**Hand-over after the visit to the hospital group**

They want a self-driving disinfection robot for wards and corridors. It treats rooms with UV-C light and hydrogen peroxide mist, and cleans the air while people are about. Today staff wheel lamps in by hand and wait outside. Plan for 400 robots a year.

**Size.** At most 650 x 650 mm on the floor, also with everything open. Parked, at most 1,550 mm high, so that staff see over it. At most 100 kg.

**Light.** At least 200 W of lamps, shining all round, with the light reaching up to 1,450 mm or more to clear beds. The lamps are shut away while it travels, and are in position within 15 s. Light and mist stop if someone comes in.

**Mist and air.** One litre of disinfectant. 100 m³/h of HEPA-filtered air. Ward staff change the filters without undoing screws.

**Driving.** 1 m/s, ramps of 1 in 12, and it must stop by itself at stairs. It must also stand on such a ramp while working.

**Power.** 24 V, 2.5 hours at a mean of 350 W. The charging stations are already installed: a floor tongue with two sprung contacts, 54 mm apart, which meet the robot 19 mm above the floor. They fold under anything at least 15 mm up.

**People.** Staff push it by a handle with up to 300 N. A hand leans on the covers with 50 N. Nothing that opens or closes may press on a person with more than 150 N. It is wiped down daily and stands in its own light and mist.

**Maker.** A mid-sized equipment builder that cuts, bends, welds and machines metal and assembles electronics. Moulders, foundries, extruders, plastic formers, printers, painters and catalogue suppliers are within reach.

## Design

## Tall at work, low in the corridor

The light must reach 1,450 mm, yet the parked robot may be only 1,550 mm high. The mist outlets belong on top, and their tank and head take 210 mm. A fixed column would therefore end its lamps at 1,340 mm. So the top must rise.

I split nine 25 W tubes, 225 W in all, into two groups. Six stay in the column, from 512 to 949 mm. Three ride on a mast that rises 480 mm, and then shine from 1,179 to 1,616 mm. Parked height is 1,370 mm.

## Opening the column without leaving the footprint

Six tubes must be covered in the corridor and bare in the room. Doors hinged at one edge are the obvious answer. Each would be about 150 mm wide on a column of 225 mm radius, and would stand out beyond 360 mm from the axis. The brief allows 325.

Instead each panel revolves about an upright axis near its own middle, 195 mm out. Its corner sweeps 77 mm, so it reaches only 272 mm. The skin is on one side and two tubes with a bright reflector are on the other; half a turn changes them over. Three such flaps, 120 degrees apart, light the room all round. Between them the two rear sides hold the air modules, and the front has the screen and camera.

A self-locking worm motor turns each flap at 60 degrees a second, so a stroke takes 3 s. A slip clutch limits the torque to 1.5 N·m, or 20 N at the edge (1.5 / 0.077). The stop pin stands beside the clutch, so the clutch's torque does not twist the flap.

## Raising the mast in 15 seconds

The mast is an aluminium extrusion whose three bright faces serve as reflectors. Its carriage runs on two 15 mm rails, driven by a screw. I allow 15 kg for everything that rises, which is 147 N.

A self-locking screw of 4 mm lead would need no brake. With a 420 rpm gearmotor it makes 28 mm/s at best, or 17 s for the stroke. A lead of 8 mm works at 40 mm/s and takes 12 s. At 0.8 N·m and 40 % efficiency it lifts 250 N (0.8 x 2π / 0.008 x 0.4). The controller holds the upward drive to that: at the bridge's full 370 N, less the weight, the head could push a person with some 220 N. Well greased, this screw can run back, so a spring-applied 1 N·m brake holds it; the load asks for 0.19 N·m.

Carriage, stroke and two 15 mm buffers set the height between the column's rings: 145 + 480 + 30 = 655 mm. Three slotted guards round the mast keep fingers out of the shoulder's opening. They let about 70 % of the upper tubes' light through.

## Keeping the wheels on a ramp's foot

Two hub motors drive and four castors carry. The castors stand 156 mm before and behind the axle. Where a 1 in 12 ramp begins, the floor falls away under the axle by about 6.5 mm (156 / 12 / 2). Rigidly mounted wheels would hang in the air, so each is sprung and can drop 8 mm.

A swinging arm would be simple. On a 100 mm arm, though, the motor's 13 N·m peak would add or take 130 N at the floor, against a spring force of 139 N. The wheel therefore slides upright on a short rail.

At the full 100 kg the ramp asks for 82 N, plus about 20 N for rolling. Two motors of 6.5 N·m on 85 mm radius give 153 N. The springs alone press with 278 N, good for 139 N of grip at a friction of 0.5. At 135 rpm the robot could do 1.2 m/s.

Two sensors look at the floor 700 mm ahead of the castors. Braked at 1.2 m/s², a stop from 1.2 m/s would take 600 mm and leave only 100 mm for reaction. The controller therefore holds the drive to 1 m/s, where a stop takes about 420 mm (1,000² / 2 / 1,200).

## Frame and skin

The base has two storeys, each 145 mm high, on steel hexagon pillars: the 11 kg battery stands between two steel plates, and most of the electronics above it, under the column. The column has two 6 mm aluminium rings joined by four extruded posts. Both rings are reamed in one jig, because flap pivots and lift posts must line up. Plates are laser cut, brackets and ducts cut and bent, and blocks, pivots and pillars are milled or turned. Bare battery straps would seat hard on the pack, so a sponge rubber pad under each takes up the scatter in its height. Some screws have a short grip and could work loose; all that go into plain metal threads have a locking patch.

The skin is 3 mm sheet. Shells of this size would need very large injection moulds; at 400 a year I vacuum form them and rout the openings. Gently curved panels are bent hot. The mist nozzles are small and number 3,600 a year, so they are moulded. All outer covers and bands are ASA, which stands light better than ABS. Tank and manifold are polypropylene.

## Mist and air

A tank in the base would lower the weight, but mist would then have to travel up a moving hose. The tank sits in the head with nine ultrasonic emitters, and short hoses lead to nine nozzles. A litre stands a little over 60 mm deep; the overflow's edge is at 73 mm. Each air module draws room air through a HEPA cassette, a radial blower, a plasma cell and an ozone catalyst. Its panels snap on.

## Leads that twist and roll

Flap leads pass down the hollow upper pivots and twist through half a turn. Two rolling loops feed the carriage and continue inside the mast. Fixed looms run beside the front posts.

Presence sensors lie in series and hold the relay for lamps and mist, so a broken lead also stops them. The stop button and safety edges drop the contactor that feeds drives, lamps and mist.

Computer, wheel driver, motors, rails, lamps, ballasts, sensors and battery are bought. Four circuit boards are our own.

## Building and servicing it

The chassis comes first, with wheels, deck and electronics. The column is built on its lower ring at the bench and bolted on. Flaps, air modules and top ring follow, then battery, shells and panels, and last the head. For a battery change the skirt drops, the side panels, handle and rear shell come off, and the pack slides out backwards.

## Check against the brief

- **Floor size:** met, 541 x 572 mm; open flaps stay inside that length.
- **Parked height:** met, 1,370 mm.
- **Mass:** estimated at 80 to 90 kg; to be weighed.
- **Lamps:** met, 225 W, up to 1,616 mm, shut away when parked. The guards' loss is the price of safe fingers.
- **In position within 15 s:** met by rated speed, 12 s.
- **Stop when someone enters:** to be tested. The presence sensors turn with the flaps and see the room only when these are open, so the controller lets light and mist run only while all three flap switches report that.
- **One litre:** met as the tank's content; about 0.2 litre of it has to stay in, to cover the emitters. Whether a whole litre must be sprayed is to be asked of the hospital group; the full mark and the overflow would then have to rise. Even for a litre of content the full mark, now at 59 mm, must rise by about 3 mm.
- **Air:** estimated at 120 m³/h; to be tested, as is the ozone that passes the catalyst while people are about.
- **Filter change without screws:** met; hatch and side panel snap off, and the cassette pulls out by its tab.
- **2.5 hours:** to be tested. With a tenth of the charge kept back, 24 x 40 x 0.9 / 350 gives 2.47 h; the cells' real 25.6 V gives 2.6 h. That leaves 5 % for ageing, so the pack's maker must say how long it lasts at this.
- **Speed:** met, held to 1 m/s.
- **Ramp:** met for drive force. At its foot each spring still presses with 57 N and each wheel weighs 35 N, which gives 92 N of grip against about 61 N. Over its top edge the wheels meet their upper stops after 5 mm, and the robot rocks a little. Standing raised: met for tipping; the wheel brakes must hold 3.5 N·m each (82 x 0.085 / 2), to be tested. Crosswise the castors reach 80 mm at worst, so it would tip only with a centre of gravity above 0.96 m; I estimate 0.6 m.
- **Stairs:** to be tested; forward, about 280 mm is left for reaction (700 - 420). Backward, only a sensor under the chassis edge looks down, at worst 52 mm beyond the castors' tread (228 - 156 - 20). The controller therefore holds reversing to 0.2 m/s, where a stop takes 17 mm (200² / 2 / 1,200).
- **Charging:** met, pads 54 mm apart at 19 mm, lowest edge at 17 mm.
- **Handle, 300 N:** missed. If the wheels are blocked, about 72 N already tips the robot (785 x (136 - 35) / 1,097): its sprung wheels drop 8 mm and let it lean, which moves the weight 35 mm forward (600 x 8 / 136). The castors must move out, and the handle become two low grips on the strips beside the rear flap, clear of lamps and side panels: even with 240 mm of reach, no higher than about 550 mm (785 x (240 - 30) / 300), where pushing is to be tried with staff. That needs a base that nearly fills the 650 mm, softer wheel springs with 12 mm of droop, and floor sensors that look further out. The handle's strength is to be tested, as its middle stay bears on a 3 mm shell.
- **Covers, 50 N:** stiffness to be tested; tipping missed until the castors move. With the same lean, about 43 N on top of the raised head tips the robot on the level (785 x (136 - 35) / 1,850), and about 22 N on a ramp, which takes another 50 mm (600 / 12). With the castors moved, to be tested crosswise too. Missed at the flaps: on the side that the stop pin leaves free, 50 N more than 30 mm from the axis (1.5 / 50) slips the clutch and turns the flap. A latch must hold each one shut.
- **150 N on a person:** met at the flaps, missed by the head both ways. The rising head can push up with about 100 N (250 - 147) at 40 % efficiency; but a screw that runs back has about 50 % or more, which gives some 165 N (314 - 147), and a lighter head pushes harder still. The upward limit must be lowered until the push, to be measured, stays within 150 N. The descending head relies on a current limit based on a calculated no-load current; to be measured. Its weight leaves that limit only 3 N, so a safety edge on the shoulder must stop and reverse it, without dropping the contactor. Where the edge must lie to feel a finger as well as an arm, and how far the head runs on, have to be worked out.
- **Wiping, light and mist:** to be tested.

The model that follows has neither the wider base, with its castors, springs, grips and floor sensors, nor the shoulder's safety edge, nor the flaps' latches. All three hold up its release. The speed and lift limits are set in the controller before the first trial.

Other weak spots remain. The carriage's bearings are only 64 mm apart, so their play shows about twelve times larger at the head; preloaded ones must replace the standard ones. Some board sockets are alike but carry different pins; each plug is tagged with its socket's name, yet would still fit a wrong one, so these sockets must be keyed before release.

design.py (build123d, millimetres) builds the pieces and their assembly, and ends with product, the parts list, where each made piece names the folder of its shop programs. Its other words: bodies: what moves as one, the first standing still; joins: how the copies of a body hold; joints: a tree, each at 0 in the pose drawn; stops: copies that meet at the end of a range; couples: gears, screws, belts and cables; rolls: how it runs on the floor; springs: their two ends; cables: drawn only; order: each copy with the way it comes from, and how far; show: about six seconds of the product at work; along: threaded on before the wire is fixed; yearly: how many are made in a year; spec: the ratings, loads, sizes and flows of such a product; drives: what moves each axis; tools: tool points with their payload; unit: two parts of one bought reducer or screw. Part 1 of 5:

FILE: design.py
"""Hospital disinfection robot: a self-driving base, three revolving UV flaps, a rising lamp mast and a mist head."""

import math
from functools import cache

from build123d import *


# The front is +y. An azimuth runs from the front toward +x.

# ---- Skin
WALL = 3  # all formed and rolled covers
SEAM = 0.3  # between covers that meet edge to edge
PANEL_PLAY, PANEL_NUT_H = 0.5, 4  # of sensors that a nut holds in a wall
COLUMN_R = 225
BASE_R = 270
SHELL_LOW, SHELL_HIGH = 149, 1135
COWL_LOW, COWL_HIGH, COWL_ROUND, COWL_BLEND = 258, 334, 40, 120  # the cowl's two corners and their radii
SHOULDER_TOP, SHOULDER_ROUND, SHOULDER_HOLE = 1158, 18, 208
SLOPE_Y, SLOPE_ANGLE, CREASE = 177, 53, 10  # the slope leaves the shells' top edge at this y
BULGE_ROOT, BULGE_HALF, BULGE_CHIN, BULGE_DRAFT = 160, 138, 622, 20
FACE_Y, FACE_Z, FACE_LEAN, FACE_FLAT, FACE_CROWN = 228, 520, 2.4, 52, 110
BAYS, SIDES = (60, 180, 300), (120, 240)  # azimuths of the lamp flaps and of the air modules
WINDOW_W, WINDOW_LOW, WINDOW_HIGH, WINDOW_ROUND = 156, 408, 1055, 4
FLAP_ARC, FLAP_GAP = 39, 2  # each skin is bonded while 2 mm shims centre it in its window
PANEL_ARC, PANEL_GAP, HATCH_TOP, HATCH_GAP = 39.8, 1.5, 478, 4  # a coin in the gap lifts the hatch; the panel, which covers the filter, is then pulled by its foot
VENT_D, VENT_PITCH = 4.5, 7
INLET, ARCH_Z, ARCH_R = (501, 18, 16), 549, 56  # lowest row, rows, holes in a row; its top is a half round
OUTLET = (992, 8, 16)
COWL_VENT_Z, COWL_VENT_D, COWL_VENT_RINGS = 286, 3, 3
SLOT_LOW, SLOT_HIGH, SLOT_END, SLOT_LAP = 258, 287, 88, 150  # the scanner's slot
DISPLAY_Z, DISPLAY_W, DISPLAY_H = 915, 88, 156  # 7 inch, upright
CAMERA_Z, CAMERA_W, CAMERA_H = 780, 80, 18
STOP_X, STOP_DOWN, STOP_HOLE = 65, 75, 22.3  # the stop button, down the slope; IEC 60947-5-1 hole D22
DOCK_Z, DOCK_W, DOCK_H = 170, 46, 28
RATING_Z, RATING_ARC, RATING_H, RATING_T = 360, 17, 40, 0.5
FITTING_Z, FITTING_D, FITTINGS_AT = 314, 19, (148, 212, 180)  # power button, brake release and sonar
FRONT_SONAR_Z, FRONT_SONAR_D, FRONT_SONARS_AT = 436, 34, (22, 338)
SHELL_SCREW_Z, TABS_AT = 240, (36, 324, 144, 216)
SKIRT_LOW, SKIRT_HIGH, SKIRT_ROUND, SKIRT_HOLE = 54, 109, 10, 511
BAND_R, BAND_LOW, BAND_H = 266.7, 97, 58
BUMPER_LOW, BUMPER_H, BUMPER_OUT, BUMPER_ARC, BUMPER_END = 75, 25, 12, 116, 5
HANDLE_Z, HANDLE_H, HANDLE_T, HANDLE_R, HANDLE_AT = 1097, 24, 8, 286, 104
HANDLE_FOOT, HANDLE_RISE, HANDLE_KNEE, HANDLE_CORNER, HANDLE_PITCH = 22, 65, 16, 25, 18
STAY_W, STAY_PITCH, STAY_THREAD = 12, 12, 10
SPEAKER_AT, SPEAKER_R = 229, 150
LUG_W, LUG_T = 24, 8  # bonded inside the shells
SKIRT_LUGS_AT, SKIRT_LUG_R, SKIRT_LUG_T, BAND_SCREW_RISE, BAND_THREAD = (50, 130, 230, 310), 241, 16, 10, 11  # unscrewed, the skirt drops clear of the battery
SHELL_LUGS_AT, SHELL_LUG_R = (68, 292), 207  # the front shell's; the rear one hangs on the handle's screws, and comes off with the head down
SEAMS_AT, HOOKS_Z, HOOK_W, HOOK_T, HOOK_PLAY = (90, 270), (550, 730, 910), 30, 8, 0.3
LAP_T, LAP_ARC, LAP_LOW, LAP_H = 2, 6, 158, 86  # behind the seams of the base
LIP_PLAY, LIP_ARC, LIP_LOW, LIP_H = 0.15, 276, 1127, 13  # behind the seam of the shoulder
SHOULDER_POST_R = 122

# ---- Head
HEAD_R, HEAD_LOW, HEAD_JOINT, HEAD_TOP = 198, 1160, 1270, 1340
BOWL_FOOT, BOWL_KNEE, BOWL_KNEE_R, BOWL_ROUND = 106, 1226, 195.7, 45
DOME_SPHERE, DOME_FLAT = 340, 74
HEAD_BAND_LOW, HEAD_BAND_H, HEAD_BAND_T = 1258, 25, 2
NOZZLES, NOZZLE_RING, NOZZLE_D, NOZZLE_H = 9, 135, 68, 8
NOZZLE_SCREWS = ((-13, -6), (13, -6))
NOZZLE_HOLE, SPIGOT_D, SPIGOT_L, INSERT_HOLE = 16.5, 9.6, 11, 4.5  # a hose's end is drawn out through the hole to take its nozzle
MIST_HOSE_D, MIST_HOSE_BORE, MIST_HOSE_BEND, PORT_Z = 15, 9, 28, 1292.5  # a thick wall keeps the bend open
CAP_D, CAP_H, CAP_WALL, CAP_PLUG, FILLER_D = 144, 30, 2.5, 64, 68
PROBE_R, PROBE_D = 142, 12
TANK_WALL, TANK_R, TANK_LOW, TANK_LEDGE, FLANGE_W, FULL_DEEP = 2.5, 77, 1194, 1276, 196, 59
TANK_SEAL_R, TANK_SEAL_W, TANK_SEAL_T, SPACER_D, SPACER_H = 80.5, 5, 3, 8, 2  # the spacers let the screws squeeze it by a third
EMITTER_RING, EMITTER_D, LEVEL_D, RING_SEAL_T, RING_SEAL_FITTED, BONDED_SEAL_T = 52, 22, 12, 2, 1.6, 1
BARB_Z, BARB_D, BARB_HOLE, BARB_RISE = 1256, 15, 19, 27  # the air enters 13 above the overflow
OVERFLOW_AT, OVERFLOW_RISE, OVERFLOW_R, OVERFLOW_HOSE_D, OVERFLOW_BEND = 280, 14, 165, 20.5, 55
DRAIN_AT, DRAIN_Z, DRAIN_D, DRAIN_R, DRAIN_BARB = 312, 1187, 10, 132, 21
STANDPIPE_AT, STANDPIPE_R, STANDPIPE_HOLE, STANDPIPE_H, WEEP_R, WEEP_D = 265, 24, 24, 6, 110, 5  # a leak leaves by the weep hole, below the cable's way
MANIFOLD_TOP, MANIFOLD_PORT, DOME_SCREW_R = 1336, 14.5, 50
HEAD_POST_R, HEAD_POST_L, HEAD_POST_STUD = 90, 55, 10
CRADLE_R, CRADLE_T, CRADLE_WAY_R, CRADLE_SLOT_Y, CRADLE_GAP, BLOWER_AT, BLOWER_Y = 179, 2, 132, -92, (256, 338), 80, 141
HEAD_PLATE_T, HEAD_BORE = 8, 100

# ---- Base
CHASSIS_Z, CHASSIS_T, CHASSIS_R = 100, 5, 250
RING_R, RING_T, RING_LOW = 248, 2, 17
WHEEL_D, WHEEL_W, TRACK, AXLE_D = 170, 46, 400, 16
SLIDE_X, BUMP, DROOP = 151, 5, 8  # each wheel slides upright, so that its torque neither loads nor lifts it
CARRIER_W, CARRIER_FRONT, CARRIER_BACK, CARRIER_LOW, CARRIER_HIGH, AXLE_SET = 38, 20, 21, 18, 87, 10  # from the axle
HEEL_L, HEEL_T, PAD_RISE = 24, 9, 3
WHEEL_RAIL_L, WHEEL_RAIL_Z, WHEEL_RUNNER_Z, WHEEL_POST_THREAD, WHEEL_RAIL_THREAD = 100, 159, 150, 15, 8
SPRING_D, SPRING_WIRE, SPRING_FITTED, SPRING_FREE, SPRING_COILS, SPRING_SEAT = 28, 3.5, 74, 85, 8, 4  # 12.6 N/mm: 139 N, 38 N at full droop
GUIDE_D, GUIDE_PIN, PAD_Y, PAD_STEM, PAD_HOLE = 32, 19, -35, 5, 8
CASTOR_X, CASTOR_Y, CASTOR_D, CASTOR_TRAIL, CASTOR_HOLES = 100, 156, 75, 20, (61.5, 51.5)  # as far out as they can swivel inside the ring, and long fore and aft, where the wheels give no support
PILLAR_X, PILLAR_Y, PILLAR_L, PILLAR_AF, PILLAR_THREAD = 140, 152, 145, 17, 18
BATTERY_W, BATTERY_L, BATTERY_H = 230, 290, 110
SHEET = 2  # trays, straps and brackets
STRAP_W, STRAP_FOOT, STRAP_HOOK, STRAP_HOLES, TRAY_LIP = 50, 175, 40, (26, 328), 25
STRAP_PAD_L, STRAP_PAD_T = 30, 2  # sponge rubber, 3 thick before the strap squeezes it
CHARGE_Y, CHARGE_W, CHARGE_L, CHARGE_T, CHARGE_DROP, CHARGE_HOLES = -20, 130, 70, 8, 70, (110, 50)
CONTACT_X, CONTACT_W, CONTACT_L, CONTACT_T, CONTACT_PITCH = 27, 36, 56, 3, 36
CLIFF_Y, CLIFF_L, CHASSIS_WAY, DECK_WAY = 228, 40, (146, -76), (72, -192)
TONGUE_X, TONGUE_Y, TONGUE_W, TONGUE_L, TONGUE_DIP = 190, 105, 20, 38, 22  # the floor sensors see 700 ahead of the castors; a stop from 1 m/s takes 420
GROMMET_HOLE, LOOM_HOLE, CHASSIS_HOLE, DECK_HOLE = 14, 26, 30, 44
DECK_T, DECK_R, TAB_W, TAB_DROP = 3, 250, 24, 20
SCANNER_Y, SCANNER_W, SCANNER_SINK, SCANNER_PITCH = 205, 50, 25, 90
HOOD_Y, HOOD_R, HOOD_HALF, HOOD_FOOT, HOOD_SCREW_X, HOOD_WAY = 44, 245, 238, 22, 190, (45, 18)
BALLAST_Y, BALLAST_PITCH, BALLAST_HOLES = 75, 135, 120
COMPUTER_AT, COMPUTER_HOLES = (0, -40), (164, 80)
DRIVER_AT, DRIVER_HOLES = (165, -68), (60, 110)
CONTACTOR_AT, CONTACTOR_HOLES = (92, -122), 54
RELAY_AT, RELAY_HOLES = (107, -45), 82
BOARD_T, BOARD_EDGE, BOARD_CORNER, BOARD_RISE = 1.6, 5, 3, 10
POWER_AT, POWER_SIZE = (-150, -54), (112, 144)
MOTION_AT, MOTION_SIZE = (-20, -148), (140, 96)
MIST_AT, MIST_SIZE = (0, -132), (146, 64)
SENSOR_AT, SENSOR_R, SENSOR_SIZE = 120, 155, (96, 50)  # on the top ring
POWER_PLUGS = {
    "contactor": (49, -51), "battery": (49, -29), "charge": (49, -7), "computer": (49, 15), "stop": (49, 35), "edges": (49, 52), "control": (0, 65),
    "wheels": (34, -65), "button": (12, -65), "coil": (-10, -65), "release": (-24, -65), "brakes": (-38, -65),
    "lamps 1": (-49, -55), "lamps 2": (-49, -44), "lamps 3": (-49, -33), "mist": (-49, -16), "fan 1": (-49, -1), "cell 1": (-49, 8), "fan 2": (-49, 17), "cell 2": (-49, 26), "light": (-49, 38), "motion": (-49, 51),
}
MOTION_PLUGS = {
    "supply": (-63, -25), "trunk": (-63, 10), "control": (-38, 41), "bus": (-13, 41), "lift": (-31, -41), "brake": (-11, -41), "flap 1": (4, -41), "flap 2": (21, -41), "flap 3": (38, -41),
    **{name: (4 + 12 * k, 41) for k, name in enumerate(("sonar 1", "sonar 2", "sonar 3", "dock", "dust"))},
    **{name: (63, 30 - 12 * k) for k, name in enumerate(("lift low", "floor 1", "floor 2", "cliff 1", "cliff 2"))},
}
MIST_PLUGS = {**{f"emitter {k + 1}": ((4 - k) * 15, 26) for k in range(NOZZLES)}, "supply": (-50, -26), "level": (12, -26), "probe": (28, -26), "blower": (46, -26)}
FLAP_ENDS = [f"flap {k} {end}" for k in (1, 2, 3) for end in ("shut", "open")]
SENSOR_PLUGS = {  # each lead's contacts go into their housing once it is laid
    **{name: (12 * k - 30, -17) for k, name in enumerate(FLAP_ENDS)}, **{f"presence {k + 1}": (16 * k - 8, 0) for k in range(3)},
    "lift high": (-28, 0), "trunk": (-16, 17), "panel 1": (14, 17), "panel 2": (26, 17),
}
CONTROL_CORES = ("+24V", "GND", "STOP_SENSE", "EDGE_SENSE", "LAMPS_SENSE", "LAMPS_ON", "MIST_ON", "AIR_ON", "LIGHT_ON", "COIL_ON", "CANH", "CANL")  # from power board to motion board
TRUNK_CORES = ("SENSORS", "GND", "CLEAR", "AIR_CALL", "AIR_ON", "LIFT_HIGH", *[name.upper().replace(" ", "_") for name in FLAP_ENDS])  # from motion board to sensor board

# ---- Column
PLATE_R, PLATE_T, TOP_RING_FRONT, LOWER_RING_HOLE, LOOM_WAY = 219, 6, 174, 120, (78, 150)
POST_W, POST_D, POST_L, POST_PORTS, POST_THREAD = 20, 40, 655, 22, 18
POST_X, POST_Y, REAR_POST_R = 48, 134, 116
FENCE_H, SEAT_STOCK = 2.4, 0.4  # the rail lies against this rib; both its faces are milled, with the post's ends
DOWEL_D, DOWEL_L, DOWEL_PRESS, DOWEL_DEEP, POST_DOWEL, HOUSING_DOWEL = 4, 12, 0.02, 8, (6, 16), (24, 13)  # one jig reams both rings
DOWEL_SLOT_L = 5  # the bearing block's second dowel only clocks it
MULLIONS_AT, MULLION_W, MULLION_D, MULLION_R, MULLION_THREAD = (90, 150, 210, 270), 10, 20, 211.7, 12  # behind the strips between the windows
GROOVE_R, GROOVE_W, GROOVE_DEEP = 217.7, 3.4, 3  # for the shells' hooks
TIES_Z, TIE_FOOT, LOOM_D, LOOP_D, LOOP_X, LOOP_STAND, LOOP_REACH, LOOP_THREAD = (590, 772), 3, 23, 7, 33, 12, 10, 7
RAIL_L, RAIL_PITCH, RAIL_HOLES, RAIL_H, RUNNER_HOLES, RUNNERS_Z = 640, 60, 10, 28, 26, (468, 532)  # size 15 profile rail
STROKE, SCREW_Y, SCREW_D, LEAD = 480, 140, 16, 8  # Tr16 x 8 (P4)
HOUSING_W, HOUSING_H, HOUSING_HOLES, HOUSING_ROOM, HOUSING_DEEP, HOUSING_NECK, HOUSING_CAP = 56, 64, 44, 42, 44, 23, 4  # the neck passes the lock nut's socket, D20
LOCK_NUT_AF, LOCK_NUT_H, LOCK_NUT_BOSS = 14, 7, 2
HOUSING_FOOT_THREAD, HOUSING_CAP_THREAD, NUT_BLOCK_THREAD, HANDLE_BLOCK_THREAD = 12, 10, 13, 12
HATCHWAY_W, HATCHWAY_H = 24, 30  # to the coupling's screws
BEARING_BORE, BEARING_D, BEARING_W = 10, 26, 8  # 7000 and 6000
LIFT_PILOT, LIFT_PCD = 25, 32  # 42 mm gearmotor
SEAT_D, SEAT_H, SEAT_PILOT, BRAKE_PCD, BRAKE_H = 56, 12, 32, 48, 29
CARRIAGE_HALF, CARRIAGE_T, CARRIAGE_LOW, CARRIAGE_HIGH, NECK_HALF, NECK_HIGH = 84, 10, 419, 564, 24, 598
NUT_BLOCK_W, NUT_BLOCK_L, NUT_BLOCK_H, NUT_BLOCK_HOLES, NUT_D, NUT_PCD = 58, 80, 32, (44, 16), 26, 37
END_X, END_Y, BUFFER_H = 79, 81, 15  # limit switches on the right, buffers on the left
MAST_LOW, MAST_FACE, MAST_NOSE, MAST_WALL, MAST_NOSE_WALL, MAST_PORT_R = 485, 58, 76, 3, 6, 67
MAST_SCREW_X, MAST_SCREWS_Z, MAST_TUBE_Z = 15, (498, 585), 917.5
COLLAR_Z, COLLAR_R, COLLAR_TAB, COLLAR_DROP, COLLAR_SCREW = 676, 102, 30, 20, 12
GUARD_R, GUARD_ARC, GUARD_HOLD, GUARD_TAB, GUARD_TAB_L, GUARD_THREAD = 97, 119, 40, 7, 4, 8  # 3.8 inside the wiper over the whole stroke; arcs in degrees
GUARD_SLOT, GUARD_PITCH, GUARD_COUNT, GUARD_FOOT = (7, 53), (9, 57), (22, 8), 12  # no finger enters, and 70 % of the light leaves
WIPER_LIP = 3  # the bowl comes down on it and folds it over
TUBE_D, TUBE_L, TUBE_PINS, TUBE_RISE, HOLDER_SCREW, HOLDER_PEG = 26, 437, 12.7, 23, 8, 8.5  # T8 with G13 caps
BRIGHT_T = 1.5  # reflectors and collar
FLAP_R, END_PLATE_T, END_PLATE_HALF, END_PLATE_BACK = 195, 6, 73, 50  # the flap's axis
FLAP_PLAY = 1.5  # up and down; its weight keeps the flap on the lower bush
PIVOT_D, PIVOT_BORE, PIVOT_L, PIVOT_FLANGE, PIVOT_FLANGE_T, PIVOT_PILOT, PIVOT_HOLES = 12, 8, 25, 36, 8, 14, 26
BUSH_D, BUSH_L, BUSH_LIP = 14, 9, 1
MIRROR_Y, MIRROR_HALF, MIRROR_TIP, MIRROR_TAB, MIRROR_SCREW, TUBE_X = -8, 50, (74, -18), (88, 22), (30, -21), 28
STOP_PIN_R, STOP_PIN_D, STOP_PIN_L, STOP_PIN_PRESS, TARGET_R, PRESENCE_Z, PRESENCE_D = 28, 8, 20, 0.03, 62, 1005, 16
RIB_W, RIB_T, RIB_PITCH = 40, 8, 210
WORM_DROP, WORM_HOLES, WORM_MID, BRACKET_HALF, BRACKET_L, BRACKET_SCREW = 39, (30, 48), -11, 26, 60, 40
DUCT_T, DUCT_HALF, DUCT_FRONT, DUCT_LOW, DUCT_HIGH, DUCT_WAY = 1, 63, 211, 409, 1054, (30, 141)
DUCT_SCREWS_Z, CELL_SCREWS_Z, OZONE_SCREW_Z = (450, 590), (772, 952), 998
CLIPS_Z, CLIP_T, CLIP_SEAT, CLIP_BARB = (420, 466, 490, 615, 1041), 3, 203.3, 184
MAGNET_R, MAGNET_D, REED_GAP, REED_L = 210, 6, 3, 35  # in each panel's top clip
PAD_T, PAD_HALF, TAPE_T, TAPE_W, GASKET_T = 8, 67, 3, 9, 6  # foam, each squeezed by 28 to 38 %
BULKHEAD_Y, BULKHEAD_LOW, BULKHEAD_HIGH, BULKHEAD_SCREW_Y, BULKHEAD_SCREWS_Z = 154, 409, 754, 145, (440, 590, 730)
SHELF_Z, SHELF_LIP, SHELF_SCREW, SEALED_BORE = 630.5, 15, (30, 640), 6.4
FAN_Z, FAN_D, FAN_T, FAN_EARS, FAN_BORE, FAN_WHEEL = 695, 94, 33, 74, 68, 76  # 60 m3/h a side through filter and vents

# ---- Bought units, to their makers' sizes
HUB_D, HUB_W, STATOR_D, STATOR_W, STATOR_SLOTS, AXLE_END, AXLE_FLAT, AXLE_BORE = 140, 44, 118, 28, 18, 70, 7, 8.5
CASTOR_PLATE, CASTOR_SHEET, CASTOR_RACE, CASTOR_RACE_H, CASTOR_W, CASTOR_HUB = (67, 77), 2.5, 50, 9, 25, 32
BATTERY_PLUG = (80, 22)  # across and up its rear face, where the dropped skirt bares it
LIGHT_LOW, LIGHT_H, LIGHT_T = 60, 10, 6
SCANNER_BASE, SCANNER_D, SCANNER_H = 35, 44, 70
FLANGE_T = 2  # the feet of the boxes
COMPUTER_SIZE, DRIVER_SIZE, BALLAST_SIZE, CONTACTOR_SIZE = (150, 110, 50), (75, 98, 33), (110, 45, 28), (40, 40, 55)
RELAY_SIZE, EYE_SIZE, EYE_HOLES = (30, 70, 40), (20, 32, 12), 16
CLIFF_D, CLIFF_LENS = 12, 9
LIFT_MOTOR_D, LIFT_GEAR_L, LIFT_MOTOR_L, LIFT_SHAFT_L, SHAFT_D, SHAFT_FLAT = 42, 41.5, 122.5, 22, 8, 3
COUPLING_D, COUPLING_LOW, COUPLING_L, COUPLING_SET = 30, 5, 35, 6
WORM_BOX, WORM_MOTOR_D, WORM_MOTOR_L, WORM_SHAFT_L = (40, 58, 33), 31.5, 52, 15
CLUTCH_D, CLUTCH_LOW, CLUTCH_L, CLUTCH_SET = 26, 3, 32, 7
NUT_FLANGE, NUT_FLANGE_T, NUT_L = 48, 8, 27
RAIL_W, RAIL_WAIST, RAIL_SINK, RUNNER_W, RUNNER_L, RUNNER_GAP = 15, 11, 5.3, 34, 61.4, 4.3
HOLDER_W, HOLDER_T, HOLDER_FOOT, PIN_D, PIN_L = 26, 14, 3, 2.4, 7
FILTER_W, FILTER_H, FILTER_T, FILTER_RIM, FILTER_RECESS = 123, 220, 45, 10, 3
CELL_W, CELL_DEEP, CELL_PLATES, SUPPLY_DEEP, OZONE_T = 120, 82, 11, 16, 25
DUST_AT, DUST_SIZE, DUST_MOUTH, DUST_MOUTH_D = (68, 178), (38, 50, 20), 12, 14  # it breathes room air from the scanner's slot
BLOWER_SIZE = (20, 50, 48)

# ---- Worked out
CHASSIS_TOP = CHASSIS_Z + CHASSIS_T
DECK_Z = CHASSIS_TOP + PILLAR_L
DECK_TOP = DECK_Z + DECK_T
LOWER_Z = DECK_TOP + PILLAR_L
LOWER_TOP = LOWER_Z + PLATE_T
UPPER_Z = LOWER_TOP + POST_L
UPPER_TOP = UPPER_Z + PLATE_T
INNER_R = COLUMN_R - WALL
AXLE_Z = WHEEL_D / 2
WHEEL_POST_Y = CARRIER_FRONT + RAIL_H + POST_D / 2
HEEL_Z = CHASSIS_TOP + PAD_RISE + DROOP - AXLE_Z
SPRING_Z = AXLE_Z + CARRIER_HIGH - SPRING_SEAT
GUIDE_H = DECK_Z - SPRING_Z - SPRING_FITTED
GUIDE_PIN_L = SPRING_FITTED - PAD_RISE - BUMP
CHARGE_Z = CHASSIS_Z - CHARGE_DROP - CHARGE_T
HOOD_TOP = SLOT_HIGH + SHEET
RAIL_Y = POST_Y - POST_D / 2
CARRIAGE_Y = RAIL_Y - RAIL_H
NUT_Z = CARRIAGE_HIGH - NUT_BLOCK_H
THRUST_Z = LOWER_TOP + HOUSING_H - 2 * BEARING_W
MAST_L = HEAD_LOW - HEAD_PLATE_T - MAST_LOW
GUARD_LOW = COLLAR_Z + BRIGHT_T
GUARD_H = HEAD_LOW - 0.5 - GUARD_LOW
FLAP_LOW = LOWER_TOP + BUSH_LIP + PIVOT_FLANGE_T
FLAP_HIGH = UPPER_Z - BUSH_LIP - PIVOT_FLANGE_T - FLAP_PLAY
FLAP_MID = (FLAP_LOW + FLAP_HIGH) / 2
MIRROR_H = FLAP_HIGH - FLAP_LOW - 2 * END_PLATE_T
DUCT_BACK = REAR_POST_R + POST_W / 2
CRADLE_Z = HEAD_LOW + WALL + BONDED_SEAL_T + HEAD_POST_L
MANIFOLD_LOW = TANK_LEDGE + TANK_WALL + SPACER_H
DOME_CENTRE = HEAD_TOP - math.sqrt(DOME_SPHERE**2 - DOME_FLAT**2)
NOZZLE_TILT = math.degrees(math.asin(NOZZLE_RING / DOME_SPHERE))
NOSES = (0, 120, 240)
UP, DOWN, FRONT, BACK, RIGHT, LEFT = (0, 0, 1), (0, 0, -1), (0, 1, 0), (0, -1, 0), (1, 0, 0), (-1, 0, 0)
BASED = (Align.CENTER, Align.CENTER, Align.MIN)
CLEAR = {3: 3.4, 4: 4.5, 5: 5.5, 6: 6.6, 8: 9}  # ISO 273, medium
PITCH = {3: 0.5, 4: 0.7, 5: 0.8, 6: 1, 8: 1.25, 10: 1.5}
CORE = {3: 2.5, 4: 3.3, 5: 4.2, 6: 5, 8: 6.8, 10: 8.5}  # tap drills
PILOT = {2.9: 2.3, 3.5: 2.8}  # for tapping screws
CLINCH = {3: (4.2, 6.3, 1.5), 4: (5.4, 7.9, 2), 5: (6.4, 8.7, 2)}  # hole, body and height of self-clinching nuts
SUNK = 2.24  # ISO 10642 head, in diameters


# ======================================================================== Tools of the drawing


def sin(angle):
    return math.sin(math.radians(angle))


def cos(angle):
    return math.cos(math.radians(angle))


def around(azimuth):
    """The frame whose +y points outward at that azimuth."""
    return Rot(0, 0, -azimuth)


def spot(azimuth, radius, across=0):
    return (radius * sin(azimuth) + across * cos(azimuth), radius * cos(azimuth) - across * sin(azimuth))


def azimuth_of(where):
    return math.degrees(math.atan2(*where[:2])) % 360


def grid(width, length, middle=(0, 0)):
    return [(middle[0] + i * width / 2, middle[1] + j * length / 2) for i in (1, -1) for j in (1, -1)]


def pair(x, y):
    return [(x, y), (-x, y)]


def circle(diameter, count, start=0, middle=(0, 0)):
    return [(middle[0] + x, middle[1] + y) for x, y in (spot(start + k * 360 / count, diameter / 2) for k in range(count))]


def seat(x, y, z, way=UP):
    """A place whose z points that way."""
    return Location(Plane((x, y, z), FRONT if way in (RIGHT, LEFT) else RIGHT, way))


def seats(spots, z, way=UP):
    return [seat(x, y, z, way) for x, y in spots]


def level(z):
    return Plane.XY.offset(z)


def upright(y):
    """The plane across the radius at y: its x is x, its y is z, and it faces inward."""
    return Plane.XZ.offset(-y)


def outline(*corners):
    """A face from its corners (x, y), or (x, y, radius) where they are round."""
    with BuildSketch() as sketch:
        with BuildLine():
            Polyline(*[corner[:2] for corner in corners], close=True)
        make_face()
        for x, y, radius in (corner for corner in corners if len(corner) > 2):
            fillet(sketch.vertices().sort_by_distance((x, y, 0))[0], radius)
    return sketch.sketch


def both_sides(*corners):
    """The corners and their mirror image in x."""
    return [*corners, *[(-corner[0], *corner[1:]) for corner in corners[::-1]]]


def inset(corners, depth):
    """The corners of a half section, anticlockwise from the axis, moved in by a wall."""
    moved = []
    for k, corner in enumerate(corners):
        a, b, c = (Vector(*corners[(k + i) % len(corners)][:2]) for i in (-1, 0, 1))
        u, v = (b - a).normalized(), (c - b).normalized()
        n, m = Vector(-u.Y, u.X), Vector(-v.Y, v.X)
        point = b + (n + m) * (depth / (1 + n.dot(m)))
        moved.append((point.X if corner[0] else 0, point.Y, *[r - math.copysign(depth, u.cross(v).Z) for r in corner[2:]]))
    return moved


def strip(points, thickness):
    """The section of bent sheet that lies left of these points, bent at a radius of one thickness."""
    path = [Vector(*point) for point in points]
    normals = [Vector(a.Y - b.Y, b.X - a.X).normalized() for a, b in zip(path, path[1:])]
    near, far = [], []
    for k, point in enumerate(path):
        n, m = normals[max(k - 1, 0)], normals[min(k, len(normals) - 1)]
        other, turn = point + (n + m) * (thickness / (1 + n.dot(m))), n.cross(m).Z
        radii = [] if abs(turn) < 1e-6 else [2 * thickness, thickness] if turn > 0 else [thickness, 2 * thickness]
        near.append((point.X, point.Y, *radii[:1]))
        far.append((other.X, other.Y, *radii[1:]))
    return outline(*near, *far[::-1])


def revolved(*corners, arc=360):
    """A solid about z from its half section (r, z); a part of a turn is centred on +y."""
    with BuildPart() as solid:
        with BuildSketch(Plane.XZ.rotated((0, 0, 90 - arc / 2 if arc < 360 else 0))):
            add(outline(*corners))
        revolve(axis=Axis.Z, revolution_arc=arc)
    return solid.part


def hoop(inner, outer, low, high, arc=360):
    return revolved((inner, low), (outer, low), (outer, high), (inner, high), arc=arc)


def slab(width, length, low, high, middle=(0, 0), radius=0):
    with BuildPart() as solid:
        with BuildSketch(level(low)):
            with Locations(middle):
                RectangleRounded(width, length, radius) if radius else Rectangle(width, length)
        extrude(amount=high - low)
    return solid.part


def pipe(outer, bore, bend, *corners):
    """A tube along corners (y, z) in the plane x = 0, with round bends."""
    with BuildPart() as tube:
        with BuildLine(Plane.YZ) as line:
            FilletPolyline(*corners, radius=bend)
        path = Wire(line.edges())
        with BuildSketch(Plane(path @ 0, RIGHT, path % 0)):
            Circle(outer / 2)
            Circle(bore / 2, mode=Mode.SUBTRACT)
        sweep(path=path)
    return tube.part


def holes(diameter, places, depth=None):
    """Holes in the part being built: through along z at spots (x, y), or that far each way from places."""
    with Locations(*places):
        Hole(diameter / 2, depth)


def blind_threads(size, places, depth):
    """Tapped holes, drilled three pitches deeper with the drill's point."""
    drilled, core = depth + math.ceil(3 * PITCH[size]), CORE[size] / 2
    hole = revolved((0, 0), (0, -drilled - 0.6 * core), (core, -drilled), (core, -depth), (size / 2, -depth), (size / 2, 0))
    add([place * hole for place in places], mode=Mode.SUBTRACT)


def countersinks(size, places, depth):
    with Locations(*places):
        CounterSinkHole(CLEAR[size] / 2, SUNK * size / 2, depth, 90)


def lead_ins(diameter, places, size=0.5):
    with Locations(*places):
        Cone(diameter / 2 - size, diameter / 2 + size, 2 * size, align=(Align.CENTER, Align.CENTER, Align.MAX), mode=Mode.SUBTRACT)


def window(azimuth, left, right, low, high):
    """An opening through the covers, cut along the radius at that azimuth."""
    with BuildPart() as opening:
        with BuildSketch(upright(INNER_R / 2)):
            with Locations(((left + right) / 2, (low + high) / 2)):
                RectangleRounded(right - left, high - low, WINDOW_ROUND)
        extrude(amount=-COLUMN_R)
    return around(azimuth) * opening.part


def radial(azimuth, radius, z, across=0):
    """A place whose z points outward."""
    return around(azimuth) * seat(across, radius, z, FRONT)


def on_cowl(azimuth):
    """A place square to the cowl's blend, at the height of its fittings."""
    lean = math.atan2(BASE_R - COLUMN_R, COWL_HIGH - COWL_LOW)
    angle = math.degrees(math.asin((COWL_HIGH - FITTING_Z) / COWL_BLEND + math.tan(lean / 2)))
    return around(azimuth) * seat(0, COLUMN_R + COWL_BLEND * (1 - cos(angle)), FITTING_Z, (0, cos(angle), sin(angle)))


def on_flank(azimuth, across, up):
    """A place square to the cowl's straight flank, so far beside and above the middle of a vent."""
    lean = math.degrees(math.atan2(BASE_R - COLUMN_R, COWL_HIGH - COWL_LOW))
    z = COWL_VENT_Z + up * cos(lean)
    radius = BASE_R - (z - COWL_LOW) * sin(lean) / cos(lean)
    return around(azimuth + math.degrees(across / radius)) * seat(0, radius, z, (0, cos(lean), sin(lean)))


def on_bowl(azimuth, radius):
    """A place square to the bowl's cone."""
    return around(azimuth) * seat(0, radius, HEAD_LOW + (radius - BOWL_FOOT) * sin(BOWL_SLOPE) / cos(BOWL_SLOPE), (0, sin(BOWL_SLOPE), -cos(BOWL_SLOPE)))


def vent(low, rows, count):
    """Holes in staggered rows: (along the panel, z)."""
    return [((k - (count - 1 - row % 2) / 2) * VENT_PITCH, low + row * (VENT_PITCH - 1)) for row in range(rows) for k in range(count - row % 2)]


# ======================================================================== Hole patterns and frames that pieces share

SLOPE = Plane((0, SLOPE_Y, SHELL_HIGH), RIGHT, (0, sin(SLOPE_ANGLE), cos(SLOPE_ANGLE)))
FACE = Plane((0, FACE_Y, FACE_Z), RIGHT, (0, cos(FACE_LEAN), -sin(FACE_LEAN)))
STOP_PLACE = Location(SLOPE) * Pos(STOP_X, STOP_DOWN)
BOWL_SLOPE = math.degrees(math.atan2(BOWL_KNEE - HEAD_LOW, BOWL_KNEE_R - BOWL_FOOT))
PROBE_PLACE, DRAIN_PLACE, SPILL_PLACE, WEEP_PLACE = on_bowl(180, PROBE_R), on_bowl(DRAIN_AT, DRAIN_R), on_bowl(OVERFLOW_AT, OVERFLOW_R), on_bowl(0, WEEP_R)
STANDPIPE = spot(STANDPIPE_AT, STANDPIPE_R)
NOZZLE_FRAMES = [around(180 + k * 360 / NOZZLES) for k in range(NOZZLES)]
NOZZLE_PLACES = [frame * Pos(0, 0, DOME_CENTRE) * Rot(-NOZZLE_TILT, 0, 0) * Pos(0, 0, DOME_SPHERE) for frame in NOZZLE_FRAMES]
NOZZLE_SCREW_PLACES = [place * Pos(x, y) for place in NOZZLE_PLACES for x, y in NOZZLE_SCREWS]
MANIFOLD_PORTS = [frame * seat(0, TANK_R, PORT_Z, FRONT) for frame in NOZZLE_FRAMES]
BARB_PLACE, OVERFLOW_PLACE = radial(BLOWER_AT, TANK_R, BARB_Z), radial(OVERFLOW_AT, TANK_R, BARB_Z)
COWL_VENT_PLACES = [on_flank(a, *hole) for a in SIDES for ring in range(COWL_VENT_RINGS + 1) for hole in circle(2 * ring * VENT_PITCH, 6 * ring or 1)]
SHELL_SCREW_PLACES = [radial(a, BASE_R, SHELL_SCREW_Z) for a in TABS_AT]
FRONT_SONAR_PLACES = [radial(a, COLUMN_R, FRONT_SONAR_Z) for a in FRONT_SONARS_AT]
BAND_SCREW_PLACES = [radial(a, BAND_R, CHASSIS_TOP + BAND_SCREW_RISE) for a in SKIRT_LUGS_AT]
HANDLE_SCREW_PLACES = [radial(a, COLUMN_R + HANDLE_T, HANDLE_Z, x) for a in (HANDLE_AT, -HANDLE_AT) for x, _ in pair(HANDLE_PITCH / 2, 0)]
STAY_SCREW_PLACES = [radial(180, HANDLE_R + HANDLE_T / 2, HANDLE_Z + z) for z, _ in pair(STAY_PITCH / 2, 0)]
SPEAKER_HOLES = [spot(SPEAKER_AT, SPEAKER_R), *circle(14, 6, 0, spot(SPEAKER_AT, SPEAKER_R)), *circle(28, 12, 0, spot(SPEAKER_AT, SPEAKER_R))]
CASTORS = grid(2 * CASTOR_X, 2 * CASTOR_Y)
CASTOR_BOLTS = [hole for middle in CASTORS for hole in grid(*CASTOR_HOLES[::-1], middle)]
PILLARS = grid(2 * PILLAR_X, 2 * PILLAR_Y)
WHEEL_POST_BOLTS = grid(2 * SLIDE_X, POST_PORTS, (0, WHEEL_POST_Y))
STRAP_BOLTS = grid(*STRAP_HOLES)
CHARGE_POSTS = grid(*CHARGE_HOLES, (0, CHARGE_Y))
CONTACT_BOLTS = grid(2 * CONTACT_X, CONTACT_PITCH, (0, CHARGE_Y))
CLIFFS = [(0, CLIFF_Y), (0, -CLIFF_Y)]
SKIRT_BOLTS = [spot(a, SKIRT_LUG_R) for a in SKIRT_LUGS_AT]
SCANNER_BOLTS = pair(SCANNER_PITCH / 2, SCANNER_Y)
HOOD_BOLTS = [(x, HOOD_Y - HOOD_FOOT + 8) for x in (-HOOD_SCREW_X, 0, HOOD_SCREW_X)]
BALLASTS = [(k * BALLAST_PITCH, BALLAST_Y) for k in (1, 0, -1)]
BALLAST_BOLTS = [(x + dx, y) for x, y in BALLASTS for dx, _ in pair(BALLAST_HOLES / 2, 0)]
UNIT_BOLTS = grid(*COMPUTER_HOLES, COMPUTER_AT) + grid(*DRIVER_HOLES, DRIVER_AT) + grid(CONTACTOR_HOLES, 0, CONTACTOR_AT)[::2] + grid(0, RELAY_HOLES, RELAY_AT)[:2]


def board_holes(size, middle=(0, 0)):
    return grid(size[0] - 2 * BOARD_EDGE, size[1] - 2 * BOARD_EDGE, middle)


BOARD_POSTS = board_holes(POWER_SIZE, POWER_AT) + board_holes(MOTION_SIZE, MOTION_AT)
MIST_POSTS = board_holes(MIST_SIZE, MIST_AT)
SENSOR_POSTS = [spot(SENSOR_AT, y, x) for x, y in board_holes(SENSOR_SIZE, (0, SENSOR_R))]
POST_BOLTS = grid(2 * POST_X, POST_PORTS, (0, POST_Y)) + [spot(a, REAR_POST_R, x) for a in SIDES for x, _ in pair(POST_PORTS / 2, 0)]
POST_DOWELS = grid(2 * (POST_X + POST_DOWEL[0]), 2 * POST_DOWEL[1], (0, POST_Y))
HOUSING_DOWELS = [(hand * HOUSING_DOWEL[0], hand * HOUSING_DOWEL[1]) for hand in (1, -1)]
LOWER_DOWELS = POST_DOWELS + [(x, SCREW_Y + y) for x, y in HOUSING_DOWELS]
REEDS = [spot(a, MAGNET_R) for a in SIDES]
MULLIONS = [spot(a, MULLION_R) for a in MULLIONS_AT]
DUCT_WAYS = [spot(a, *DUCT_WAY[::-1]) for a in SIDES]
FLAP_AXES = [spot(a, FLAP_R) for a in BAYS]
BRACKET_BOLTS = [spot(a, FLAP_R + WORM_MID, x) for a in BAYS for x, _ in pair(BRACKET_SCREW, 0)]
FLAP_SWITCHES = [spot(a, FLAP_R, x) for a in BAYS for x, _ in pair(TARGET_R, 0)]
LIFT_BOLTS = circle(LIFT_PCD, 4, 45, (0, SCREW_Y))
HOUSING_BOLTS = grid(HOUSING_HOLES, HOUSING_HOLES, (0, SCREW_Y))
BRAKE_BOLTS = circle(BRAKE_PCD, 3, 180, (0, SCREW_Y))
NUT_BOLTS = circle(NUT_PCD, 4, 45, (0, SCREW_Y))
HANDLE_BLOCK_R = INNER_R - 25
HANDLE_BLOCK_BOLTS = [spot(a, HANDLE_BLOCK_R, x) for a in (HANDLE_AT, -HANDLE_AT) for x, _ in pair(HANDLE_PITCH / 2, 0)]
SHELL_LUG_BOLTS = [spot(a, SHELL_LUG_R) for a in SHELL_LUGS_AT]
SHOULDER_POSTS = [spot(a, SHOULDER_POST_R) for a in BAYS]
RAIL_STEPS = [(k - (RAIL_HOLES - 1) / 2) * RAIL_PITCH for k in range(RAIL_HOLES)]
WHEEL_RAIL_STEPS = [RAIL_PITCH / 2, -RAIL_PITCH / 2]
RUNNER_BOLTS = [hole for x, _ in pair(POST_X, 0) for z in RUNNERS_Z for hole in grid(RUNNER_HOLES, RUNNER_HOLES, (x, z))]
NUT_BLOCK_BOLTS = grid(*NUT_BLOCK_HOLES, (0, NUT_Z + NUT_BLOCK_H / 2))
MAST_BOLTS = [hole for z in MAST_SCREWS_Z for hole in pair(MAST_SCREW_X, z)]
MAST_PORTS = [spot(a, MAST_PORT_R) for a in NOSES]
HEAD_POSTS = [spot(a, HEAD_POST_R) for a in NOSES]
FLANGE_BOLTS = circle(2 * HEAD_POST_R, NOZZLES)  # between the hoses; every third goes into a post
DOME_BOLTS = [spot(a, DOME_SCREW_R) for a in NOSES]
DRAIN, *EMITTERS = circle(2 * EMITTER_RING, NOZZLES + 1, DRAIN_AT)
BLOWER_BOLTS = [spot(BLOWER_AT, BLOWER_Y, x) for x, _ in pair(17, 0)]
BUMPER_WAYS = [radial(a, BASE_R, BUMPER_LOW + BUMPER_H / 2) for a in (0, 180)]
TUBE_ENDS = (TUBE_L / 2, -TUBE_L / 2)
VENT_HOLES = [(x, z) for x, z in vent(*INLET) if math.hypot(x, max(0, z - ARCH_Z)) < ARCH_R] + vent(*OUTLET)


# ======================================================================== Skin

BODY = ((0, SHELL_LOW - 50), (BASE_R, SHELL_LOW - 50), (BASE_R, COWL_LOW, COWL_ROUND), (COLUMN_R, COWL_HIGH, COWL_BLEND), (COLUMN_R, SHELL_HIGH + 50), (0, SHELL_HIGH + 50))
SHOULDER = ((0, SHELL_HIGH - 15), (COLUMN_R + 0.4, SHELL_HIGH - 15), (COLUMN_R - 0.6, SHOULDER_TOP, SHOULDER_ROUND), (0, SHOULDER_TOP))
SKIRT = ((0, SKIRT_LOW), (BASE_R - 2.5, SKIRT_LOW, SKIRT_ROUND), (BASE_R + 1.3, SKIRT_HIGH + 18), (0, SKIRT_HIGH + 18))
BOWL = ((0, HEAD_LOW), (BOWL_FOOT, HEAD_LOW, 20), (BOWL_KNEE_R, BOWL_KNEE, BOWL_ROUND), (HEAD_R + 0.8, HEAD_JOINT + 15), (0, HEAD_JOINT + 15))
TANK = ((0, TANK_LOW), (TANK_R - 4, TANK_LOW, 6), (TANK_R, TANK_LEDGE, 3), (147, TANK_LEDGE, 6), (152, TANK_LEDGE + TANK_WALL + 15), (0, TANK_LEDGE + TANK_WALL + 15))
MANIFOLD = ((0, MANIFOLD_LOW - 15), (152, MANIFOLD_LOW - 15), (147, MANIFOLD_LOW + TANK_WALL, 6), (TANK_R, MANIFOLD_LOW + TANK_WALL, 3), (64, MANIFOLD_TOP, 6), (0, MANIFOLD_TOP))


def creases(solid):
    """The sharp edges of a solid."""
    sides = {}
    for face in solid.faces():
        for edge in face.edges():
            sides.setdefault(edge, []).append(face.normal_at(edge @ 0.5))
    return ShapeList(edge for edge, normals in sides.items() if len(normals) == 2 and normals[0].dot(normals[1]) < 0.99)


@cache
def bulge(depth):
    """The shield on the front, less a wall of that depth."""
    with BuildPart() as solid:
        with BuildSketch(upright(BULGE_ROOT)):
            with Locations((0, BULGE_CHIN + 400)):
                SlotCenterToCenter(800, 2 * (BULGE_HALF - depth / cos(BULGE_DRAFT)), rotation=90)
        extrude(amount=-110, taper=BULGE_DRAFT)
        with BuildSketch(Plane(FACE.origin, RIGHT, -FACE.y_dir).offset(-100)):  # flat in the middle, crowned at the sides
            with Locations((0, -150)):
                RectangleRounded(2 * (FACE_FLAT + FACE_CROWN - depth), 300 - 2 * depth, FACE_CROWN - depth)
        extrude(amount=900, mode=Mode.INTERSECT)
        split(bisect_by=SLOPE.offset(-depth), keep=Keep.BOTTOM)
        fillet([edge for edge in creases(solid.part) if edge.center().Y > BULGE_ROOT + 1], CREASE - depth)
    return solid.part


@cache
def sloped(profile, depth):
    """A round body with the slope cut across its front, less a wall of that depth."""
    with BuildPart() as solid:
        add(revolved(*inset(profile, depth)))
        split(bisect_by=SLOPE.offset(-depth), keep=Keep.BOTTOM)
        rim = solid.faces().filter_by(SLOPE).sort_by(SortBy.AREA)[-1].edges()
        fillet([edge for edge in rim if edge.geom_type != GeomType.LINE or profile is SHOULDER and edge.center().Z > SHELL_HIGH], CREASE - depth)
    return solid.part


@cache
def hull(depth):
    return sloped(BODY, depth) + bulge(depth)


@cache
def dome(depth):
    with BuildPart() as solid:
        with BuildSketch(Plane.XZ) as section:
            add(outline(*inset(((0, HEAD_JOINT - 15), (HEAD_R + 1, HEAD_JOINT - 15), (HEAD_R - 4.7, HEAD_TOP), (0, HEAD_TOP)), depth)))
            with Locations((0, DOME_CENTRE)):
                Circle(DOME_SPHERE - depth, mode=Mode.INTERSECT)
            fillet([v for v in section.vertices() if v.X > 1 and v.Y > HEAD_JOINT], 6 - depth)
        revolve(axis=Axis.Z)
    return solid.part


def keep_between(low, high):
    split(bisect_by=level(low), keep=Keep.TOP)
    split(bisect_by=level(high), keep=Keep.BOTTOM)


def tall_window(azimuth):
    return (azimuth, -WINDOW_W / 2, WINDOW_W / 2, WINDOW_LOW, WINDOW_HIGH)


FRONT_WINDOWS = [
    tall_window(BAYS[0]),
    (BAYS[0], -SLOT_LAP, SLOT_END, SLOT_LOW, SLOT_HIGH),
    tall_window(BAYS[2]),
    (BAYS[2], -SLOT_END, SLOT_LAP, SLOT_LOW, SLOT_HIGH),
    (0, -DISPLAY_W / 2, DISPLAY_W / 2, DISPLAY_Z - DISPLAY_H / 2, DISPLAY_Z + DISPLAY_H / 2),
    (0, -CAMERA_W / 2, CAMERA_W / 2, CAMERA_Z - CAMERA_H / 2, CAMERA_Z + CAMERA_H / 2),
    (0, -SLOT_LAP, SLOT_LAP, SLOT_LOW, SLOT_HIGH),
]
REAR_WINDOWS = [*map(tall_window, (*SIDES, BAYS[1])), (180, -DOCK_W / 2, DOCK_W / 2, DOCK_Z - DOCK_H / 2, DOCK_Z + DOCK_H / 2)]
FITTING_PLACES = [on_cowl(a) for a in FITTINGS_AT]


def make_front_shell():
    with BuildPart() as shell:
        add(hull(0))
        add(hull(WALL), mode=Mode.SUBTRACT)
        keep_between(SHELL_LOW, SHELL_HIGH)
        split(bisect_by=upright(SEAM / 2), keep=Keep.BOTTOM)  # the halves butt at the sides
        for opening in FRONT_WINDOWS:
            add(window(*opening), mode=Mode.SUBTRACT)
        holes(STOP_HOLE, [STOP_PLACE], 2 * WALL)
        holes(CLEAR[5], SHELL_SCREW_PLACES[:2], 2 * WALL)
        holes(FITTING_D + PANEL_PLAY, FRONT_SONAR_PLACES, 2 * WALL)
    return shell.part


def make_rear_shell():
    with BuildPart() as shell:
        add(revolved(*BODY))
        add(revolved(*inset(BODY, WALL)), mode=Mode.SUBTRACT)
        keep_between(SHELL_LOW, SHELL_HIGH)
        split(bisect_by=upright(-SEAM / 2), keep=Keep.TOP)
        for opening in REAR_WINDOWS:
            add(window(*opening), mode=Mode.SUBTRACT)
        holes(FITTING_D + PANEL_PLAY, FITTING_PLACES, 2 * WALL)
        holes(CLEAR[5], SHELL_SCREW_PLACES[2:] + HANDLE_SCREW_PLACES, 2 * HANDLE_T)
        holes(CLEAR[4], STAY_SCREW_PLACES, 80)
        holes(COWL_VENT_D, COWL_VENT_PLACES, 2 * WALL)
    return shell.part


def make_shoulder_cover():
    with BuildPart() as cover:
        add(sloped(SHOULDER, 0))
        add(sloped(SHOULDER, WALL), mode=Mode.SUBTRACT)
        split(bisect_by=level(SHELL_HIGH + SEAM), keep=Keep.TOP)
        holes(SHOULDER_HOLE, [(0, 0, SHOULDER_TOP)], 2 * WALL)
        holes(CLEAR[4], seats(SHOULDER_POSTS, SHOULDER_TOP), 2 * WALL)
        holes(3, seats(SPEAKER_HOLES, SHOULDER_TOP), 2 * WALL)
    return cover.part


def make_skirt():
    with BuildPart() as skirt:
        add(revolved(*SKIRT))
        add(revolved(*inset(SKIRT, WALL)), mode=Mode.SUBTRACT)
        split(bisect_by=level(SKIRT_HIGH), keep=Keep.BOTTOM)
        holes(SKIRT_HOLE, [(0, 0, SKIRT_LOW)], 2 * WALL)
        holes(6, BUMPER_WAYS, 2 * WALL)
    return skirt.part

def make_base_band():
    with BuildPart() as band:
        add(hoop(BAND_R - WALL, BAND_R, 0, BAND_H))
        holes(CLEAR[4], [Pos(0, 0, -BAND_LOW) * place for place in BAND_SCREW_PLACES], 2 * WALL)
    return band.part


def make_flap_skin():
    return hoop(INNER_R, COLUMN_R, 0, WINDOW_HIGH - WINDOW_LOW - 2 * FLAP_GAP, FLAP_ARC)


def make_filter_hatch():
    return hoop(INNER_R, COLUMN_R, WINDOW_LOW + PANEL_GAP, HATCH_TOP, PANEL_ARC)


def make_side_panel():
    with BuildPart() as panel:
        add(hoop(INNER_R, COLUMN_R, HATCH_TOP + HATCH_GAP, WINDOW_HIGH - PANEL_GAP, PANEL_ARC))
        holes(VENT_D, [radial(math.degrees(along / (INNER_R + WALL / 2)), COLUMN_R, z) for along, z in VENT_HOLES], 2 * WALL)
    return panel.part


def make_rating_plate():
    return hoop(COLUMN_R + 0.2, COLUMN_R + 0.2 + RATING_T, 0, RATING_H, RATING_ARC)


def make_panel_clip():
    """A rib behind a side panel; its two arms snap over the duct, and their 52 degree ramps let go at a pull of 30 N, four times its share of the gasket's push."""
    arm = DUCT_HALF + 0.1
    with BuildPart() as clip:
        with BuildSketch():
            add(outline(*both_sides((arm, CLIP_SEAT, 1), (arm, CLIP_BARB), (arm - 0.9, CLIP_BARB - 0.7), (arm - 0.9, CLIP_BARB - 2), (arm + 0.8, CLIP_BARB - 6), (arm + 3, CLIP_BARB - 6), (arm + 3, CLIP_SEAT, 1), (arm + 9, CLIP_SEAT), (arm + 9, COLUMN_R))))
            Circle(INNER_R, mode=Mode.INTERSECT)
        extrude(amount=CLIP_T)
        holes(MAGNET_D + 0.1, [(0, MAGNET_R)])
    return clip.part


def backing(width, back, cover_r, thickness):
    """A block that lies against the inside of a round cover."""
    with BuildPart() as block:
        with BuildSketch():
            add(outline(*both_sides((width / 2, back, 3), (width / 2, cover_r + 1))))
            Circle(cover_r, mode=Mode.INTERSECT)
        extrude(amount=thickness)
    return block.part


BAND_THREAD_PLACES = [radial(0, BAND_R - WALL, BAND_SCREW_RISE)]


def make_skirt_lug():
    with BuildPart() as lug:
        add(backing(LUG_W, SKIRT_LUG_R - 7, BAND_R - WALL, SKIRT_LUG_T))
        holes(CLEAR[4], [(0, SKIRT_LUG_R)])
        blind_threads(4, BAND_THREAD_PLACES, BAND_THREAD)
    return lug.part


def make_shell_lug():
    with BuildPart() as lug:
        add(backing(LUG_W, SHELL_LUG_R - 7, INNER_R, LUG_T))
        holes(CLEAR[4], [(0, SHELL_LUG_R)])
    return lug.part


def make_shell_hook():
    """Bonded behind a shell's edge; its finger slides into the mullion's groove and keeps the seam flush."""
    back, front = GROOVE_R - GROOVE_W / 2 + HOOK_PLAY, GROOVE_R + GROOVE_W / 2 - HOOK_PLAY
    side, tip, lead = MULLION_W / 2 + HOOK_PLAY, MULLION_W / 2 - GROOVE_DEEP + HOOK_PLAY, 0.7
    with BuildPart() as hook:
        with BuildSketch():
            add(outline((tip, back + lead), (tip + lead, back), (HOOK_W, back), (HOOK_W, COLUMN_R), (side, COLUMN_R), (side, front), (tip + lead, front), (tip, front - lead)))
            Circle(INNER_R, mode=Mode.INTERSECT)
        extrude(amount=HOOK_T)
    return hook.part


def make_lap_strip():
    return hoop(BASE_R - WALL - LAP_T, BASE_R - WALL, 0, LAP_H, LAP_ARC)


def make_shoulder_lip():
    return hoop(INNER_R - LIP_PLAY - LAP_T, INNER_R - LIP_PLAY, 0, LIP_H, LIP_ARC)


def make_flap_rib():
    """Passes a push on the flap's skin to the reflector."""
    return backing(RIB_W, FLAP_R + MIRROR_Y + BRIGHT_T + 0.3, INNER_R, RIB_T)


def handle_bends():
    """The straight of the handle's leg, the angle of its corner, and half the angle of its bow."""
    knee = Vector(HANDLE_FOOT + HANDLE_KNEE * sin(HANDLE_RISE), COLUMN_R + HANDLE_T / 2 + HANDLE_KNEE * (1 - cos(HANDLE_RISE)))
    way = Vector(cos(HANDLE_RISE), sin(HANDLE_RISE))
    start = knee + Vector(way.Y, -way.X) * HANDLE_CORNER
    leg = math.sqrt(start.dot(way) ** 2 - start.length**2 + (HANDLE_R - HANDLE_CORNER) ** 2) - start.dot(way)
    centre = start + way * leg
    past = math.degrees(math.atan2(centre.X, centre.Y))
    return leg, HANDLE_RISE + past, 180 - HANDLE_AT - past


def make_handle():
    leg, corner, bow = handle_bends()
    with BuildPart() as handle:
        with BuildLine() as path:
            run = Line(*[spot(HANDLE_AT, COLUMN_R + HANDLE_T / 2, x) for x in (-HANDLE_FOOT, HANDLE_FOOT)])
            for size, angle in ((HANDLE_KNEE, HANDLE_RISE), (leg, 0), (HANDLE_CORNER, -corner), (HANDLE_R, -2 * bow), (HANDLE_CORNER, -corner), (leg, 0), (HANDLE_KNEE, HANDLE_RISE), (2 * HANDLE_FOOT, 0)):
                run = JernArc(run @ 1, run % 1, size, angle) if angle else Line(run @ 1, run @ 1 + (run % 1) * size)
        with BuildSketch(Plane(run @ 1, UP, run % 1)):
            Rectangle(HANDLE_H, HANDLE_T)
        sweep(path=Wire(path.edges()))
        countersinks(5, [Pos(0, 0, -HANDLE_Z) * place for place in HANDLE_SCREW_PLACES], HANDLE_T + 1)
        countersinks(4, [Pos(0, 0, -HANDLE_Z) * place for place in STAY_SCREW_PLACES], HANDLE_T + 1)
    return handle.part


STAY_L = HANDLE_R - HANDLE_T / 2 - COLUMN_R - 0.06
STAY_ENDS = [seat(0, y, z, way) for y, _ in pair(STAY_PITCH / 2, 0) for z, way in ((0, DOWN), (STAY_L, UP))]
HANDLE_BLOCK_PLACES = [radial(0, INNER_R, HANDLE_Z - UPPER_TOP, x) for x, _ in pair(HANDLE_PITCH / 2, 0)]
HANDLE_BLOCK_H = HANDLE_Z + 13 - UPPER_TOP


def make_handle_stay():
    with BuildPart() as stay:
        Box(STAY_W, HANDLE_H, STAY_L, align=BASED)
        blind_threads(4, STAY_ENDS, STAY_THREAD)
    return stay.part


def make_handle_block():
    with BuildPart() as block:
        with BuildSketch():
            add(outline(*both_sides((HANDLE_PITCH - 1, HANDLE_BLOCK_R - 7, 3), (HANDLE_PITCH - 1, COLUMN_R))))
            Circle(INNER_R, mode=Mode.INTERSECT)
        extrude(amount=HANDLE_BLOCK_H)
        holes(CLEAR[5], pair(HANDLE_PITCH / 2, HANDLE_BLOCK_R))
        blind_threads(5, HANDLE_BLOCK_PLACES, HANDLE_BLOCK_THREAD)
    return block.part


# ======================================================================== Head


def make_head_bowl():
    with BuildPart() as bowl:
        add(revolved(*BOWL))
        add(revolved(*inset(BOWL, WALL)), mode=Mode.SUBTRACT)
        split(bisect_by=level(HEAD_JOINT), keep=Keep.BOTTOM)
        holes(STANDPIPE_HOLE, seats([STANDPIPE], HEAD_LOW), 2 * WALL)
        holes(CLEAR[5], seats(HEAD_POSTS, HEAD_LOW), 2 * WALL)
        holes(PROBE_D + PANEL_PLAY, [PROBE_PLACE, DRAIN_PLACE], 2 * WALL)
        holes(FITTING_D + PANEL_PLAY, [SPILL_PLACE], 2 * WALL)
        holes(WEEP_D, [WEEP_PLACE], 2 * WALL)
    return bowl.part


def make_head_dome():
    with BuildPart() as shell:
        add(dome(0))
        add(dome(WALL), mode=Mode.SUBTRACT)
        split(bisect_by=level(HEAD_JOINT + SEAM), keep=Keep.TOP)
        holes(FILLER_D, [(0, 0, HEAD_TOP)], 2 * WALL)
        holes(CLEAR[4], seats(DOME_BOLTS, HEAD_TOP), 2 * WALL)
        holes(NOZZLE_HOLE, NOZZLE_PLACES, 2 * WALL)
        holes(INSERT_HOLE, NOZZLE_SCREW_PLACES, 2 * WALL)
    return shell.part


def make_head_band():
    return hoop(HEAD_R + 0.1, HEAD_R + 0.1 + HEAD_BAND_T, 0, HEAD_BAND_H)


NOZZLE_SAG = DOME_SPHERE - math.sqrt(DOME_SPHERE**2 - (NOZZLE_D / 2 - 2.2) ** 2)
NOZZLE_DISH = 4.5
